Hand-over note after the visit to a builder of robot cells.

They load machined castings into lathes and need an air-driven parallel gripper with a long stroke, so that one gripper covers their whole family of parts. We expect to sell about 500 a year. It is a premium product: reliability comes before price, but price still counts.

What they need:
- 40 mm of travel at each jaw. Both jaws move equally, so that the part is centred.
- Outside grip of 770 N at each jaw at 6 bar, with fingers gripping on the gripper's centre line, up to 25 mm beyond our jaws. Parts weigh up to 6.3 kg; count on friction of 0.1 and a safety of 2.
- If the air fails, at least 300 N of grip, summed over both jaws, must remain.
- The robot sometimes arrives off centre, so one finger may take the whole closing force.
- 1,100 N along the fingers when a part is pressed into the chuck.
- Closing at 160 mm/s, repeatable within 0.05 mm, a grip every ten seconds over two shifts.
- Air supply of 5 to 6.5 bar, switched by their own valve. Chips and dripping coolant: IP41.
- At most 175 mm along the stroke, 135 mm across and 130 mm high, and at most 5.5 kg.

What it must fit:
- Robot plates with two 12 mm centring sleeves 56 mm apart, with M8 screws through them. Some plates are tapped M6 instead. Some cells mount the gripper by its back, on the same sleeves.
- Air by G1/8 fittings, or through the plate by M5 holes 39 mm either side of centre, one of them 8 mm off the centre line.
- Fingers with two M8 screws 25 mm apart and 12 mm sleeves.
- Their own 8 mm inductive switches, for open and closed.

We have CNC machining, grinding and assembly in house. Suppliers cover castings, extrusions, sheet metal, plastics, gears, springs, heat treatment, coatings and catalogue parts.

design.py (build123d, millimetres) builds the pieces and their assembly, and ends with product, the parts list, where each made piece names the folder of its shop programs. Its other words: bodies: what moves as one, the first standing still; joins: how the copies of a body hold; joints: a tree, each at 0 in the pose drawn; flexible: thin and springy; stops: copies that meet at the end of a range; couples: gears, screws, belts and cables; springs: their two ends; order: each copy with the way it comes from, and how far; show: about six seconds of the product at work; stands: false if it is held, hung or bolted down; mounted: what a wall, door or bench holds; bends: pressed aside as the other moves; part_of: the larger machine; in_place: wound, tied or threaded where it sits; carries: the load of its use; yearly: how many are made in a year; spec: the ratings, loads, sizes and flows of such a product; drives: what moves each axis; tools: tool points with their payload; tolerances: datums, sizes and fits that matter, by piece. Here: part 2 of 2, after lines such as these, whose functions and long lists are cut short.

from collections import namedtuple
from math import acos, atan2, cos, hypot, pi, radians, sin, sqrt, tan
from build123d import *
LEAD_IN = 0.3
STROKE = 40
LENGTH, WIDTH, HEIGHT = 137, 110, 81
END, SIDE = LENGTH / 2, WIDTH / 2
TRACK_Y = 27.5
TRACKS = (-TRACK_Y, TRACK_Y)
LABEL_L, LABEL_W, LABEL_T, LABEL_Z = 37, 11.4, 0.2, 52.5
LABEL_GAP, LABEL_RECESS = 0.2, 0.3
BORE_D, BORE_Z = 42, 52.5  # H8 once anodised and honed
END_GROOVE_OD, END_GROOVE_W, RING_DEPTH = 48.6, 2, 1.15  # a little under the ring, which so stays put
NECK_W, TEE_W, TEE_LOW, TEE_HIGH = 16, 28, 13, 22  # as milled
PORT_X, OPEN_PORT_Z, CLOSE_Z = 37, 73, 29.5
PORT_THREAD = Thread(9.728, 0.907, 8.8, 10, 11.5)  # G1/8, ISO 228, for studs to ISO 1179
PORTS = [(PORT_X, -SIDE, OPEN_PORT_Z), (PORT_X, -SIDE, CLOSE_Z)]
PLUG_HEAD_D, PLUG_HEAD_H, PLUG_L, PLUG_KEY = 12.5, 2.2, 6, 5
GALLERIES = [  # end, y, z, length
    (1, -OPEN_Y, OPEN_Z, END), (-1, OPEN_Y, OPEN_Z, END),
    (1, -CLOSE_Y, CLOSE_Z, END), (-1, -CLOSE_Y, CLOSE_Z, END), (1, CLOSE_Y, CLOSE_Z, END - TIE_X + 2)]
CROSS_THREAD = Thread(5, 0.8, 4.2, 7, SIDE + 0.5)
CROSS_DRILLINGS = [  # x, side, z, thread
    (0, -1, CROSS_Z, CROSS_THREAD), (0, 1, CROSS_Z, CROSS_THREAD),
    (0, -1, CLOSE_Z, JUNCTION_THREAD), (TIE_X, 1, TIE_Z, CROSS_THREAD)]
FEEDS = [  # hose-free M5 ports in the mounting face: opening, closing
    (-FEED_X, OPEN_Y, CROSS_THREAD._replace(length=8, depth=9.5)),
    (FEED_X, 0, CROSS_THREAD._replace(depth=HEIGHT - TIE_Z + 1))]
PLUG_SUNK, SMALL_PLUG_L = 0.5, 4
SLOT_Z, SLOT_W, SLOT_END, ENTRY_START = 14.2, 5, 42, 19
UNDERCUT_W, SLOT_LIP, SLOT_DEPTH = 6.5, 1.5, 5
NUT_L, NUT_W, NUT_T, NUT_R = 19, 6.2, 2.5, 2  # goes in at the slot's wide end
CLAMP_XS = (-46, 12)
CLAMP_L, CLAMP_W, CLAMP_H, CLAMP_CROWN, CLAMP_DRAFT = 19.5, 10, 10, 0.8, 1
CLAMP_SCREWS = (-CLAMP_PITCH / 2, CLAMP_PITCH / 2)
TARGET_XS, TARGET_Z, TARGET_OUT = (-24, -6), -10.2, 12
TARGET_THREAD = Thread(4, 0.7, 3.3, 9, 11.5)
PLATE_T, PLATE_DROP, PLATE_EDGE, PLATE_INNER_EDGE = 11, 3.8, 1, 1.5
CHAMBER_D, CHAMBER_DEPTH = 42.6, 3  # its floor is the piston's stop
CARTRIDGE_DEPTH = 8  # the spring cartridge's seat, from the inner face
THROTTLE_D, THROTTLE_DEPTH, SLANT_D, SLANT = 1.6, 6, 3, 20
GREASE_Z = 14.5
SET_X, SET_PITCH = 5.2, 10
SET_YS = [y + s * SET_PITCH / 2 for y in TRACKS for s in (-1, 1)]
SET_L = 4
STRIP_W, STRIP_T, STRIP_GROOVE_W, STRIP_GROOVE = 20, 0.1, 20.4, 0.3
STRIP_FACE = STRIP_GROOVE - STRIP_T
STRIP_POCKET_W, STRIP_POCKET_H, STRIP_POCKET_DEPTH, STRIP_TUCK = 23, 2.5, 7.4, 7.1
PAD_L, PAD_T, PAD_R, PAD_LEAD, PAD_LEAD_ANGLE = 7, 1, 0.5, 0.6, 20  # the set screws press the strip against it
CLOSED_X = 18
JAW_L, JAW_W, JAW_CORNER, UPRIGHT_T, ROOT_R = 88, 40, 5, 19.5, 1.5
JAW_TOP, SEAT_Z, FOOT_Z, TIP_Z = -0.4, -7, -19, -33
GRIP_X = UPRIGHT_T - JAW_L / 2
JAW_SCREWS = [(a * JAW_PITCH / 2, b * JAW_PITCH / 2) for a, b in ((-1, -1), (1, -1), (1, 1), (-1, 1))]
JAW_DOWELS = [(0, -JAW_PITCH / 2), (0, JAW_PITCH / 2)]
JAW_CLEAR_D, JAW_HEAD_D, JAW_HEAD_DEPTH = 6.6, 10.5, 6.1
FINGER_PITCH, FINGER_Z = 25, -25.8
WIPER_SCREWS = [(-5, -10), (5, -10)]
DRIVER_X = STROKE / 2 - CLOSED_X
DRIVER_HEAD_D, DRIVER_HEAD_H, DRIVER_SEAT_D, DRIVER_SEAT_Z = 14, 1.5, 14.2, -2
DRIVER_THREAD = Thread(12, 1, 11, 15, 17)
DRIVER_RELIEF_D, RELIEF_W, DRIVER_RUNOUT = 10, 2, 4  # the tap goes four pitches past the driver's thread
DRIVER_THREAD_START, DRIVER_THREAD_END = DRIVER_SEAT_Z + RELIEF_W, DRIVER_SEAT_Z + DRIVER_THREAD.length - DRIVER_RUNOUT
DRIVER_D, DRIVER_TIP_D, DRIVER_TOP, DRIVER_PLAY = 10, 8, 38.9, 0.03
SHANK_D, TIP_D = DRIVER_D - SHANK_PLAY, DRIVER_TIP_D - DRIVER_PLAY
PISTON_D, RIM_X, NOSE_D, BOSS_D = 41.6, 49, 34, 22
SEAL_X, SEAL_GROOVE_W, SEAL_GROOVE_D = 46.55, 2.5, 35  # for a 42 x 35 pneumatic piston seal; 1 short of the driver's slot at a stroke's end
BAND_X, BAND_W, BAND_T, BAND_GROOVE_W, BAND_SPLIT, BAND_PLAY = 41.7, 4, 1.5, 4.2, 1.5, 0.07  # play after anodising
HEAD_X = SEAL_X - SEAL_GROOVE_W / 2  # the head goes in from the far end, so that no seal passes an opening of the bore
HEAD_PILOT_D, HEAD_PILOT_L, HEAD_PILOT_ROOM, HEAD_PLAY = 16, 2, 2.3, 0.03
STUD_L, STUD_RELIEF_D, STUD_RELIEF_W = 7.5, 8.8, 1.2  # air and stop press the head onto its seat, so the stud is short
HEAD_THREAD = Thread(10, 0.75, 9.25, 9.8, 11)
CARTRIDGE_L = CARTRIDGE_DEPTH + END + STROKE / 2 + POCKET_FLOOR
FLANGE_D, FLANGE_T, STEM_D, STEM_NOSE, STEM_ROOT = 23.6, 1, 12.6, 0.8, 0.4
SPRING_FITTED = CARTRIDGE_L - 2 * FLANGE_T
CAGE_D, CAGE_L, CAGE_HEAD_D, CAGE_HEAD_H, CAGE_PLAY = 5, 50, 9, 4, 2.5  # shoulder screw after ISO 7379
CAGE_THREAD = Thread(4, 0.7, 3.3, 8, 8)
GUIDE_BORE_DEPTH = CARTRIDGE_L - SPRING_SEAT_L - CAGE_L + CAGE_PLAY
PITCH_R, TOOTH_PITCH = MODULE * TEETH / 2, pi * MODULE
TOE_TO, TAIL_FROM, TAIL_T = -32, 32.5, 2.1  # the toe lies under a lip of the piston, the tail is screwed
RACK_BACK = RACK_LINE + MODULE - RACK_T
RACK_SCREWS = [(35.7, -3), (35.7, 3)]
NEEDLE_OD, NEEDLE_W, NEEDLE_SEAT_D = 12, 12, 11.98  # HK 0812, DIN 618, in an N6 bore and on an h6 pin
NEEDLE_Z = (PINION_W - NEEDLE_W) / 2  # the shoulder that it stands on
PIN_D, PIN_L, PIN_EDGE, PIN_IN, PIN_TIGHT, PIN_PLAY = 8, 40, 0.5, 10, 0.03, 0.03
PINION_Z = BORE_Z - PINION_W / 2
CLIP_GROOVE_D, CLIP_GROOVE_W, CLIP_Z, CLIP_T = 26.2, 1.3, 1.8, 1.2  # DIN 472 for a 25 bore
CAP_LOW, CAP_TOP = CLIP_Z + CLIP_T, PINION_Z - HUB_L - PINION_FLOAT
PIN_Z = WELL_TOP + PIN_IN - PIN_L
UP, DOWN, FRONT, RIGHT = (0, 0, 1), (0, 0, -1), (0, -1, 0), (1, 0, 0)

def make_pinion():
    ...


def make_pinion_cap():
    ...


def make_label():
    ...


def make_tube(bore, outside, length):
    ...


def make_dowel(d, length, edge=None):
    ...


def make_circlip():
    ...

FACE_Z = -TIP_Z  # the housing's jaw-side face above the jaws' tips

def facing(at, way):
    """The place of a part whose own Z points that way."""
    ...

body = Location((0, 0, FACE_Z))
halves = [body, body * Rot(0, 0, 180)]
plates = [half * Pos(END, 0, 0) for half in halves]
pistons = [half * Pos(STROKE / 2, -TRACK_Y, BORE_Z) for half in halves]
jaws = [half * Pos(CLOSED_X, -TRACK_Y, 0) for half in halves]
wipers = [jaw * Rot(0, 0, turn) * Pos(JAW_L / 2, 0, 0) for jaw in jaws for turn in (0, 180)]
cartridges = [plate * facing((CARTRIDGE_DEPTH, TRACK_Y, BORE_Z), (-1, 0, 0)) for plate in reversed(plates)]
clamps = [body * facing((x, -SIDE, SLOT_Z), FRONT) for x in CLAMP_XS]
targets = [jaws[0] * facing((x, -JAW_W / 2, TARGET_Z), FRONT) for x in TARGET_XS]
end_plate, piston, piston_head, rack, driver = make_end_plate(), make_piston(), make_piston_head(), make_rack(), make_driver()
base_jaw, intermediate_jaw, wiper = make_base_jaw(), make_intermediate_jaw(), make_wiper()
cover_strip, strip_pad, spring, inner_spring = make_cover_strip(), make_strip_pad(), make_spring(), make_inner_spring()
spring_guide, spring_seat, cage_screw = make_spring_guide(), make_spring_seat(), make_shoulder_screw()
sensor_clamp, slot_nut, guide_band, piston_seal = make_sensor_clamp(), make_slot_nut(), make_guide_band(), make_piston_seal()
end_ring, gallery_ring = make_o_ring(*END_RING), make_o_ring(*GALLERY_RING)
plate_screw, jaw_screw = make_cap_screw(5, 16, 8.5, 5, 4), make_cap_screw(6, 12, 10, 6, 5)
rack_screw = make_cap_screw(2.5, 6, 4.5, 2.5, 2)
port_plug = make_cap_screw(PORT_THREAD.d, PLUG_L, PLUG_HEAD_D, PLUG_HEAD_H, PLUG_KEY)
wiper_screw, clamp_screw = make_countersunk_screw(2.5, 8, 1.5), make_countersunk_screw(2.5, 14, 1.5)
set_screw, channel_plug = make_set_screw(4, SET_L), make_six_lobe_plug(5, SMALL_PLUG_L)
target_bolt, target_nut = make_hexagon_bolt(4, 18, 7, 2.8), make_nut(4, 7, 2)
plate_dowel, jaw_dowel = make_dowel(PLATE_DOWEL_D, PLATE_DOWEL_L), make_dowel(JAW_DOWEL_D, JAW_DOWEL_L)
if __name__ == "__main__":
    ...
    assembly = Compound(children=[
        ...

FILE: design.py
        *[body * facing((end * (END - RING_DEPTH / 2), y, z), RIGHT) * gallery_ring for end, y, z, _ in GALLERIES],  # Gallery O-ring
        *[body * facing(port, FRONT) * port_plug for port in PORTS],  # Port plug
        *[body * facing((x, side * (SIDE - PLUG_SUNK), z), (0, side, 0)) * channel_plug for x, side, z, _ in CROSS_DRILLINGS],  # Channel plug
        *[place * facing((PLATE_T / 2, SIDE - PLUG_SUNK, CLOSE_Z), (0, 1, 0)) * channel_plug for place in plates],  # Channel plug
        *[body * Pos(x, y, HEIGHT - PLUG_SUNK) * channel_plug for x, y, _ in FEEDS],  # Channel plug
        *[place * facing((PLATE_T - PLUG_SUNK, y, GREASE_Z), RIGHT) * set_screw for place in plates for y in TRACKS],  # Grease plug
        body * facing((0, 0, CAP_LOW + PLUG_SUNK), DOWN) * set_screw,  # Grease plug-5
        *[place * piston for place in pistons],  # Piston
        *[place * piston_head for place in pistons],  # Piston head
        *[place * facing((x, 0, 0), RIGHT) * piston_seal for place in pistons for x in (-SEAL_X, SEAL_X)],  # Piston seal
        *[place * Pos(x, 0, 0) * guide_band for place in pistons for x in (-BAND_X, BAND_X)],  # Guide band
        *[place * rack for place in pistons],  # Rack
        *[place * facing((x, RACK_BACK + TAIL_T, z), (0, 1, 0)) * rack_screw for place in pistons for x, z in RACK_SCREWS],  # Rack screw
        *[place * spring_guide for place in cartridges],  # Spring guide
        *[place * Pos(0, 0, FLANGE_T) * spring for place in cartridges],  # Spring
        *[place * Pos(0, 0, FLANGE_T) * inner_spring for place in cartridges],  # Inner spring
        *[place * facing((0, 0, CARTRIDGE_L), DOWN) * spring_seat for place in cartridges],  # Spring seat
        *[place * facing((0, 0, GUIDE_BORE_DEPTH - CAGE_PLAY), DOWN) * cage_screw for place in cartridges],  # Cage screw
        body * Pos(0, 0, PINION_Z) * make_pinion(),  # Pinion-1
        body * Pos(0, 0, PINION_Z + NEEDLE_Z) * make_tube(PIN_D + PIN_PLAY, NEEDLE_OD, NEEDLE_W),  # Needle bearing-1
        body * Pos(0, 0, PIN_Z) * make_dowel(PIN_D, PIN_L, PIN_EDGE),  # Pinion pin-1
        body * make_pinion_cap(),  # Pinion cap-1
        body * Pos(0, 0, CLIP_Z) * make_circlip(),  # Circlip-1
        *[place * base_jaw for place in jaws],  # Base jaw
        *[place * Pos(DRIVER_X, 0, 0) * driver for place in jaws],  # Driver
        *[place * intermediate_jaw for place in jaws],  # Intermediate jaw
        *[place * facing((x, y, FOOT_Z + JAW_HEAD_DEPTH), DOWN) * jaw_screw for place in jaws for x, y in JAW_SCREWS],  # Jaw screw
        *[place * facing((x, y, JAW_TOP - LEAD_IN), DOWN) * jaw_dowel for place in jaws for x, y in JAW_DOWELS],  # Jaw dowel
        *[place * wiper for place in wipers],  # Wiper
        *[place * facing((0, y, z), RIGHT) * wiper_screw for place in wipers for y, z in WIPER_SCREWS],  # Wiper screw
        *[half * Pos(0, -TRACK_Y, 0) * cover_strip for half in halves],  # Cover strip
        *[place * Pos(STRIP_POCKET_DEPTH - PAD_L / 2, y, STRIP_GROOVE) * strip_pad for place in plates for y in TRACKS],  # Strip pad
        *[place * facing((SET_X, y, STRIP_FACE - SET_L), DOWN) * set_screw for place in plates for y in SET_YS],  # Strip screw
        *[place * sensor_clamp for place in clamps],  # Sensor clamp
        *[place * Pos(0, 0, -SLOT_LIP - NUT_T) * slot_nut for place in clamps],  # Slot nut
        *[place * Pos(x, 0, CLAMP_H) * clamp_screw for place in clamps for x in CLAMP_SCREWS],  # Clamp screw
        *[place * Pos(0, 0, TARGET_OUT) * target_bolt for place in targets],  # Target bolt
        *[place * target_nut for place in targets],  # Target nut
        body * facing((0, LABEL_RECESS - SIDE, LABEL_Z), FRONT) * make_label(),  # Label-1
    ])


def copies(name, first, last):
    return [f"{name}-{k}" for k in range(first, last + 1)]


def share(name, each, n):
    """The copies of a piece that belong to jaw or end plate n."""
    return copies(name, each * (n - 1) + 1, each * n)


def put(names, way, travel):
    return {"put": [names] if isinstance(names, str) else names, "from": way, "travel": travel}


def jaw_body(n):
    counts = {"Piston": 1, "Piston head": 1, "Piston seal": 2, "Guide band": 2, "Rack": 1, "Rack screw": 2, "Base jaw": 1, "Driver": 1,
              "Spring seat": 1, "Cage screw": 1, "Intermediate jaw": 1, "Jaw screw": 4, "Jaw dowel": 2, "Wiper": 2, "Wiper screw": 4}
    return [copy for name, each in counts.items() for copy in share(name, each, n)]


def piston_steps(n, s):
    """The piston of jaw n, which closes toward s. It goes in from its spring's end, its seal trailing."""
    return [
        {"group": f"piston {n}", "steps": [
            {"put": [f"Piston-{n}"]}, put(f"Rack-{n}", UP, 30), put(share("Rack screw", 2, n), [0, s, 0], 20),
            put(f"Guide band-{2 * n - 1}", [-s, 0, 0], 15), put(f"Guide band-{2 * n}", [s, 0, 0], 15),
            put(f"Piston seal-{2 * n - 1}", [-s, 0, 0], 10)]},
        put(f"@piston {n}", [-s, 0, 0], 140)]


def base_jaw_steps(n, s):
    """The driver keeps the piston from turning while its head is screwed in."""
    return [
        {"group": f"base jaw {n}", "steps": [{"put": [f"Base jaw-{n}"]}, put(share("Jaw dowel", 2, n), DOWN, 15)]},
        put(f"@base jaw {n}", [s, 0, 0], 105), put(f"Driver-{n}", DOWN, 60),
        {"group": f"piston head {n}", "steps": [{"put": [f"Piston head-{n}"]}, put(f"Piston seal-{2 * n}", [-s, 0, 0], 15)]},
        put(f"@piston head {n}", [s, 0, 0], 25)]


def cartridge_steps(n, s):
    """The springs of jaw n are caged on the bench, under a hand press, and go into the piston as one."""
    way = [s, 0, 0]
    return [
        {"group": f"cartridge {n}", "steps": [
            {"put": [f"Spring guide-{n}"]}, put(f"Inner spring-{n}", way, 85), put(f"Spring-{n}", way, 135), put(f"Spring seat-{n}", way, 15),
            put(f"Cage screw-{n}", [-s, 0, 0], 135)]},
        put(f"@cartridge {n}", [-s, 0, 0], 135)]


def plate_steps(n, s):
    """End plate n, on the side s, slides over the strips' ends. Its own screws draw it the last 2.5 against the cartridge."""
    way = [s, 0, 0]
    rings = [f"Gallery O-ring-{k}" for k, gallery in enumerate(GALLERIES, 1) if gallery[0] == s]
    return [
        put(share("Plate dowel", 2, n), way, 20), put(share("Cylinder O-ring", 2, n) + rings, way, 15),
        {"group": f"end plate {n}", "steps": [
            {"put": [f"End plate-{n}"]}, put(share("Strip pad", 2, n), [-s, 0, 0], 10), put(f"Channel plug-{4 + n}", [0, s, 0], 10),
            put(share("Grease plug", 2, n), way, 10)]},
        put(f"@end plate {n}", way, 20), put(share("Plate screw", 7, n), way, 25)]


def intermediate_jaw_steps(n, s):
    return [
        {"group": f"intermediate jaw {n}", "steps": [
            {"put": [f"Intermediate jaw-{n}"]},
            put(f"Wiper-{2 * n - 1}", [s, 0, 0], 10), put(share("Wiper screw", 2, 2 * n - 1), [s, 0, 0], 12),
            put(f"Wiper-{2 * n}", [-s, 0, 0], 10), put(share("Wiper screw", 2, 2 * n), [-s, 0, 0], 12)]},
        put(f"@intermediate jaw {n}", DOWN, 25), put(share("Jaw screw", 4, n), DOWN, 40)]


def sensor_steps(n):
    to_entry = (ENTRY_START + SLOT_END) / 2 - CLAMP_XS[n - 1]
    return [
        {"group": f"target {n}", "steps": [{"put": [f"Target bolt-{n}"]}, put(f"Target nut-{n}", [0, 1, 0], 12)]},
        put(f"@target {n}", FRONT, 15), {"put": [f"Slot nut-{n}"], "path": [[to_entry, 0, 0], [0, -10, 0]]},
        put(f"Sensor clamp-{n}", FRONT, 15), put(share("Clamp screw", 2, n), FRONT, 20)]


BOTH = ((1, 1), (2, -1))
AXIS_Z = FACE_Z + BORE_Z
SPRING_X = FLANGE_T - CARTRIDGE_DEPTH - END
MM_A_DEGREE = radians(PITCH_R)
ALUMINIUM, ANODISED, STAINLESS = "aluminium 7075-T6", "#9c9272 anodised aluminium", "stainless steel"

product = {
    "name": "Pneumatic long-stroke parallel gripper",
    "yearly": 500,
    "part_of": "industrial robot",
    "stands": False,
    "mounted": ["Housing-1"],
    "pieces": {
        "Housing": {"folder": "housing", "material": ALUMINIUM, "finish": ANODISED},
        "End plate": {"folder": "end_plate", "material": ALUMINIUM, "finish": ANODISED},
        "Piston": {"folder": "piston", "material": ALUMINIUM, "finish": ANODISED,
                   "threads": [{"male": False, "d": HEAD_THREAD.d, "pitch": HEAD_THREAD.pitch,
                                "from": [HEAD_X - HEAD_PILOT_ROOM, 0, 0], "to": [HEAD_X - HEAD_THREAD.length, 0, 0]}]},
        "Piston head": {"folder": "piston_head", "material": ALUMINIUM, "finish": ANODISED,
                        "threads": [{"male": True, "d": HEAD_THREAD.d, "pitch": HEAD_THREAD.pitch,
                                     "from": [HEAD_X - HEAD_PILOT_L - STUD_RELIEF_W, 0, 0], "to": [HEAD_X - STUD_L, 0, 0]}]},
        "Rack": {"folder": "rack", "material": "alloy steel 42CrMo4", "finish": "steel"},
        "Pinion": {"folder": "pinion", "material": "case-hardening steel 16MnCr5", "finish": "steel"},
        "Pinion cap": {"folder": "pinion_cap", "material": ALUMINIUM, "finish": ANODISED},
        "Base jaw": {"folder": "base_jaw", "material": "case-hardening steel 16MnCr5", "finish": "blackened steel",
                     "threads": [{"male": False, "d": DRIVER_THREAD.d, "pitch": DRIVER_THREAD.pitch,
                                  "from": [DRIVER_X, 0, DRIVER_SEAT_Z], "to": [DRIVER_X, 0, DRIVER_THREAD_END + DRIVER_RUNOUT]}]},
        "Driver": {"folder": "driver", "material": "alloy steel 42CrMo4", "finish": "steel",
                   "threads": [{"male": True, "d": DRIVER_THREAD.d, "pitch": DRIVER_THREAD.pitch,
                                "from": [0, 0, DRIVER_THREAD_START], "to": [0, 0, DRIVER_THREAD_END]}]},
        "Intermediate jaw": {"folder": "intermediate_jaw", "material": "case-hardening steel 16MnCr5", "finish": "blackened steel",
                             "threads": [{"male": False, "d": TARGET_THREAD.d, "pitch": TARGET_THREAD.pitch, "from": [x, -JAW_W / 2, TARGET_Z],
                                          "to": [x, TARGET_THREAD.length - JAW_W / 2, TARGET_Z]} for x in TARGET_XS]},
        "Wiper": {"folder": "wiper", "material": "acetal (POM)", "finish": "#303236 plastic"},
        # A flat band, made and drawn with the elastic bow that it has when fitted
        "Cover strip": {"folder": "cover_strip", "material": "stainless spring steel 301", "finish": STAINLESS, "flexible": True},
        "Strip pad": {"folder": "strip_pad", "material": "stainless steel 304", "finish": STAINLESS},
        "Spring": {"folder": "spring", "material": "spring steel", "finish": "blackened steel"},
        "Inner spring": {"folder": "inner_spring", "material": "spring steel", "finish": "blackened steel"},
        "Spring guide": {"folder": "spring_guide", "material": "free-cutting steel 11SMnPb30", "finish": "blackened steel"},
        "Spring seat": {"folder": "spring_seat", "material": "free-cutting steel 11SMnPb30", "finish": "blackened steel"},
        "Sensor clamp": {"folder": "sensor_clamp", "material": "PA6-GF30", "finish": "black plastic"},
        "Slot nut": {"folder": "slot_nut", "material": "mild steel S235", "finish": "zinc steel"},
        "Label": {"folder": "label", "material": "PET", "finish": "#0b3a7e plastic"},
        # Screws, drivers and piston heads are set in threadlocker, the clamp screws in a weak one; the targets have lock nuts
        "Plate screw": {"bought": "ISO4762 M5x16", "finish": STAINLESS},
        "Jaw screw": {"bought": "ISO4762 M6x12", "finish": STAINLESS},
        "Rack screw": {"bought": "ISO4762 M2.5x6", "finish": STAINLESS},
        "Wiper screw": {"bought": "ISO10642 M2.5x8", "finish": STAINLESS},
        "Clamp screw": {"bought": "ISO10642 M2.5x14", "finish": STAINLESS},
        "Strip screw": {"bought": "ISO4026 M4x4", "finish": STAINLESS},
        "Grease plug": {"bought": "ISO4026 M4x4", "finish": STAINLESS},
        "Channel plug": {"bought": "six-lobe set screw DIN 34827 M5x4, thread precoated with sealant", "material": "stainless steel 304",
                         "finish": STAINLESS, "grams": 0.4,
                         "threads": [{"male": True, "d": CROSS_THREAD.d, "pitch": CROSS_THREAD.pitch, "from": [0, 0, 0], "to": [0, 0, -SMALL_PLUG_L]}]},
        "Cage screw": {"bought": "shoulder screw 5 x 50 with M4 thread, 12.9", "material": "alloy steel 42CrMo4", "finish": "blackened steel", "grams": 10,
                       "threads": [{"male": True, "d": CAGE_THREAD.d, "pitch": CAGE_THREAD.pitch,
                                    "from": [0, 0, -CAGE_L], "to": [0, 0, -CAGE_L - CAGE_THREAD.length]}]},
        "Target bolt": {"bought": "ISO4017 M4x18"},
        "Target nut": {"bought": "ISO4035 M4"},
        "Plate dowel": {"bought": "ISO2338 4x10"},
        "Jaw dowel": {"bought": "ISO2338 3x14"},
        # The seals are drawn free, though their grooves squeeze the O-rings 23% and the piston seals 12%
        "Cylinder O-ring": {"bought": "ORING 46x1.5", "material": "rubber NBR"},
        "Gallery O-ring": {"bought": "ORING 5x1.5", "material": "rubber NBR"},
        "Piston seal": {"bought": "pneumatic piston seal 42 x 35 x 2.1, Z profile with grease pockets, NBR 80", "material": "rubber NBR",
                        "finish": "black rubber", "grams": 1},
        "Guide band": {"bought": "split piston guide ring 42 x 39 x 4, filled PTFE", "material": "PTFE",
                       "finish": "#6b5a45 plastic", "grams": 2, "flexible": True},
        "Pinion pin": {"bought": "hardened and ground pin 8 h6 x 40, 60 HRC", "material": "bearing steel 100Cr6", "finish": "steel", "grams": 15.7},
        "Needle bearing": {"bought": "drawn-cup needle bearing HK 0812, 8 x 12 x 12", "material": "bearing steel 100Cr6", "finish": "steel", "grams": 3.5},
        "Circlip": {"bought": "internal circlip DIN 472 25 x 1.2", "material": "spring steel", "finish": "blackened steel", "grams": 1.5, "flexible": True},
        # Plugs and fittings seal in the thread, as the top chamfer leaves the upper port no face for a ring
        "Port plug": {"bought": "blanking plug G1/8 with hexagon socket, nickel-plated, thread precoated", "material": "brass C360", "finish": "nickel", "grams": 5,
                      "threads": [{"male": True, "d": PORT_THREAD.d, "pitch": PORT_THREAD.pitch, "from": [0, 0, 0], "to": [0, 0, -PLUG_L]}]},
    },
    "tolerances": {
        "Base jaw": {"features": [{"at": [DRIVER_X + DRIVER_D / 2, 0, (TEE_LOW + TEE_HIGH) / 2], "size": "H6"}]},
        "Driver": {"features": [{"at": [SHANK_D / 2, 0, (TEE_LOW + TEE_HIGH) / 2], "size": [-0.001, 0.005]}]},  # 10 g5
    },
    "bodies": {
        "frame": ["Housing-1"],
        "front jaw": jaw_body(1) + copies("Target bolt", 1, 2) + copies("Target nut", 1, 2),
        "rear jaw": jaw_body(2),
        "pinion": ["Pinion-1", "Needle bearing-1"],
    },
    "joins": [
        ["Pinion pin-1", "Housing-1", "press"], ["Needle bearing-1", "Pinion-1", "press"],
        ["Circlip-1", "Housing-1", "snap"], ["Label-1", "Housing-1", "glue"],
        *[[pad, f"End plate-{n}", "glue"] for n in (1, 2) for pad in share("Strip pad", 2, n)],
        # The sealant on their threads cures, and locks the plugs of the air ways
        *[[plug, "Housing-1", "glue"] for plug in copies("Channel plug", 1, 4) + copies("Channel plug", 7, 8)],
        *[[f"Channel plug-{4 + n}", f"End plate-{n}", "glue"] for n in (1, 2)],
        *[[dowel, "Housing-1", "press"] for dowel in copies("Plate dowel", 1, 4)],
        *[[dowel, f"Base jaw-{n}", "press"] for n in (1, 2) for dowel in share("Jaw dowel", 2, n)],
    ],
    "joints": [
        {"name": "front jaw", "type": "slide", "on": "frame", "moves": "front jaw",
         "at": [CLOSED_X, -TRACK_Y, FACE_Z + (TEE_LOW + TEE_HIGH) / 2], "axis": [-1, 0, 0], "range": [0, STROKE]},
        {"name": "pinion", "type": "hinge", "on": "frame", "moves": "pinion", "at": [0, 0, AXIS_Z], "axis": [0, 0, -1]},
        {"name": "rear jaw", "type": "slide", "on": "frame", "moves": "rear jaw",
         "at": [-CLOSED_X, TRACK_Y, FACE_Z + (TEE_LOW + TEE_HIGH) / 2], "axis": [1, 0, 0], "range": [0, STROKE]},
    ],
    "stops": [
        {"joint": "front jaw", "at": 0, "between": ["Piston head-1", "End plate-1"]},
        {"joint": "front jaw", "at": STROKE, "between": ["Piston-1", "End plate-2"]},
        {"joint": "rear jaw", "at": 0, "between": ["Piston head-2", "End plate-2"]},
        {"joint": "rear jaw", "at": STROKE, "between": ["Piston-2", "End plate-1"]},
    ],
    "couples": [
        {"follows": "pinion", "drive": "front jaw", "ratio": 1 / MM_A_DEGREE, "between": ["Pinion-1", "Rack-1"]},
        {"follows": "rear jaw", "drive": "pinion", "ratio": MM_A_DEGREE, "between": ["Rack-2", "Pinion-1"]},
    ],
    "springs": [
        {"copy": f"{name}-{n}", "from": ["frame", [s * SPRING_X, -s * TRACK_Y, AXIS_Z]], "to": [jaw, [s * (SPRING_X + SPRING_FITTED), -s * TRACK_Y, AXIS_Z]]}
        for name in ("Spring", "Inner spring") for (n, s), jaw in zip(BOTH, ("front jaw", "rear jaw"))],
    "bends": [[f"Cover strip-{n}", other] for n in (1, 2)
              for other in (f"Base jaw-{n}", f"Driver-{n}", f"Intermediate jaw-{n}", *share("Wiper", 2, n))],

    "drives": [{"joint": "front jaw", "by": ["Housing-1", "Piston-1"], "rated": 770, "peak": 820, "speed": 160}],
    "tools": [{"on": "Intermediate jaw-1", "at": [CLOSED_X + GRIP_X, -TRACK_Y, FACE_Z + FINGER_Z], "payload_kg": 6.3}],
    "order": [
        {"put": ["Housing-1"]},
        put(["Channel plug-1", "Channel plug-3"], [0, -1, 0], 10), put(["Channel plug-2", "Channel plug-4"], [0, 1, 0], 10),
        put(copies("Channel plug", 7, 8), UP, 10), put("Pinion pin-1", DOWN, 75),
        *[step for n, s in BOTH for step in piston_steps(n, s)],
        # The closed end of each driver's slot is the timing datum: a setting pin, 8 in the piston's socket and 8.55 in the slot,
        # stands against it and holds the piston's place and roll. The pinion goes in with a tooth pointing at each rack.
        {"group": "pinion", "steps": [{"put": ["Pinion-1"]}, put("Needle bearing-1", UP, 20)]},
        {"group": "pinion cap", "steps": [{"put": ["Pinion cap-1"]}, put("Grease plug-5", DOWN, 10)]},
        put("@pinion", DOWN, 80), put("@pinion cap", DOWN, 55), put("Circlip-1", DOWN, 20),
        *[step for n, s in BOTH for step in base_jaw_steps(n, s)],
        # With both ends still open, each strip is pushed flat and straight through its base jaw; the wipers then lay it into its groove
        {"put": copies("Cover strip", 1, 2), "in_place": "threaded"},
        *[step for n, s in BOTH for step in intermediate_jaw_steps(n, s)],
        *[step for n, s in BOTH for step in cartridge_steps(n, s)],
        *[step for n, s in BOTH for step in plate_steps(n, s)],
        # One end of each strip is clamped, a stroke of the jaw irons it flat, and the other end is clamped
        put(copies("Strip screw", 1, 8), DOWN, 10),
        *[step for n in (1, 2) for step in sensor_steps(n)],
        put(copies("Port plug", 1, 2), FRONT, 12), put("Label-1", FRONT, 5),
    ],
    "show": [
        {"move": {"front jaw": STROKE}, "seconds": 1.5}, {"move": {"front jaw": 15}, "seconds": 1},
        {"move": {"front jaw": STROKE}, "seconds": 1}, {"move": {"front jaw": 0}, "seconds": 1.5},
        {"move": {"front jaw": STROKE}, "seconds": 0.6}, {"move": {"front jaw": 0}, "seconds": 0.4},
    ],
    "carries": [{"on": copies("Intermediate jaw", 1, 2), "newtons": 1100}],
    # No electrics: air at 5 to 6.5 bar comes from an outside 5/2 valve. The gripper is delivered with all four ports plugged, and the
    # user opens one pair: the side ports for hoses, or the feeds, which seal on two 5 x 1.5 O-rings seated in the robot's adapter plate.
    "spec": {
        "size": [LENGTH + 2 * PLATE_T, None, HEIGHT + FACE_Z],
        "grams": 5000,  # an estimate
        "ip": 41,
        "mates": [["Housing-1", "G1/8"], ["Housing-1", "M8"], ["Housing-1", "M5"], ["Intermediate jaw-1", "M8"], ["Intermediate jaw-2", "M8"]],
        "work": [{"drive": "front jaw", "by": "fluid", "out": "rear jaw", "travel": STROKE}],
        "loads": [{"in": "Housing-1", "bar": 6.5},
                  *[{"on": f"Intermediate jaw-{n}", "newtons": 770, "way": [-s, 0, 0],
                     "at": [s * (CLOSED_X + GRIP_X), -s * TRACK_Y, FACE_Z + FINGER_Z]} for n, s in BOTH]],
        "flows": [{"of": "air", "bar": 6.5, "bore": THROTTLE_D, "in": mouth,
                   "out": [s * way * (END + CHAMBER_DEPTH / 2), -s * TRACK_Y, AXIS_Z + (NOSE_D + CHAMBER_D) / 4]}
                  for port, feed, way in zip(PORTS, FEEDS, (1, -1)) for _, s in BOTH
                  for mouth in ([port[0], PLUG_L + 2 - SIDE, FACE_Z + port[2]], [feed[0], feed[1], FACE_Z + HEIGHT - SMALL_PLUG_L - 2])],
    },
}
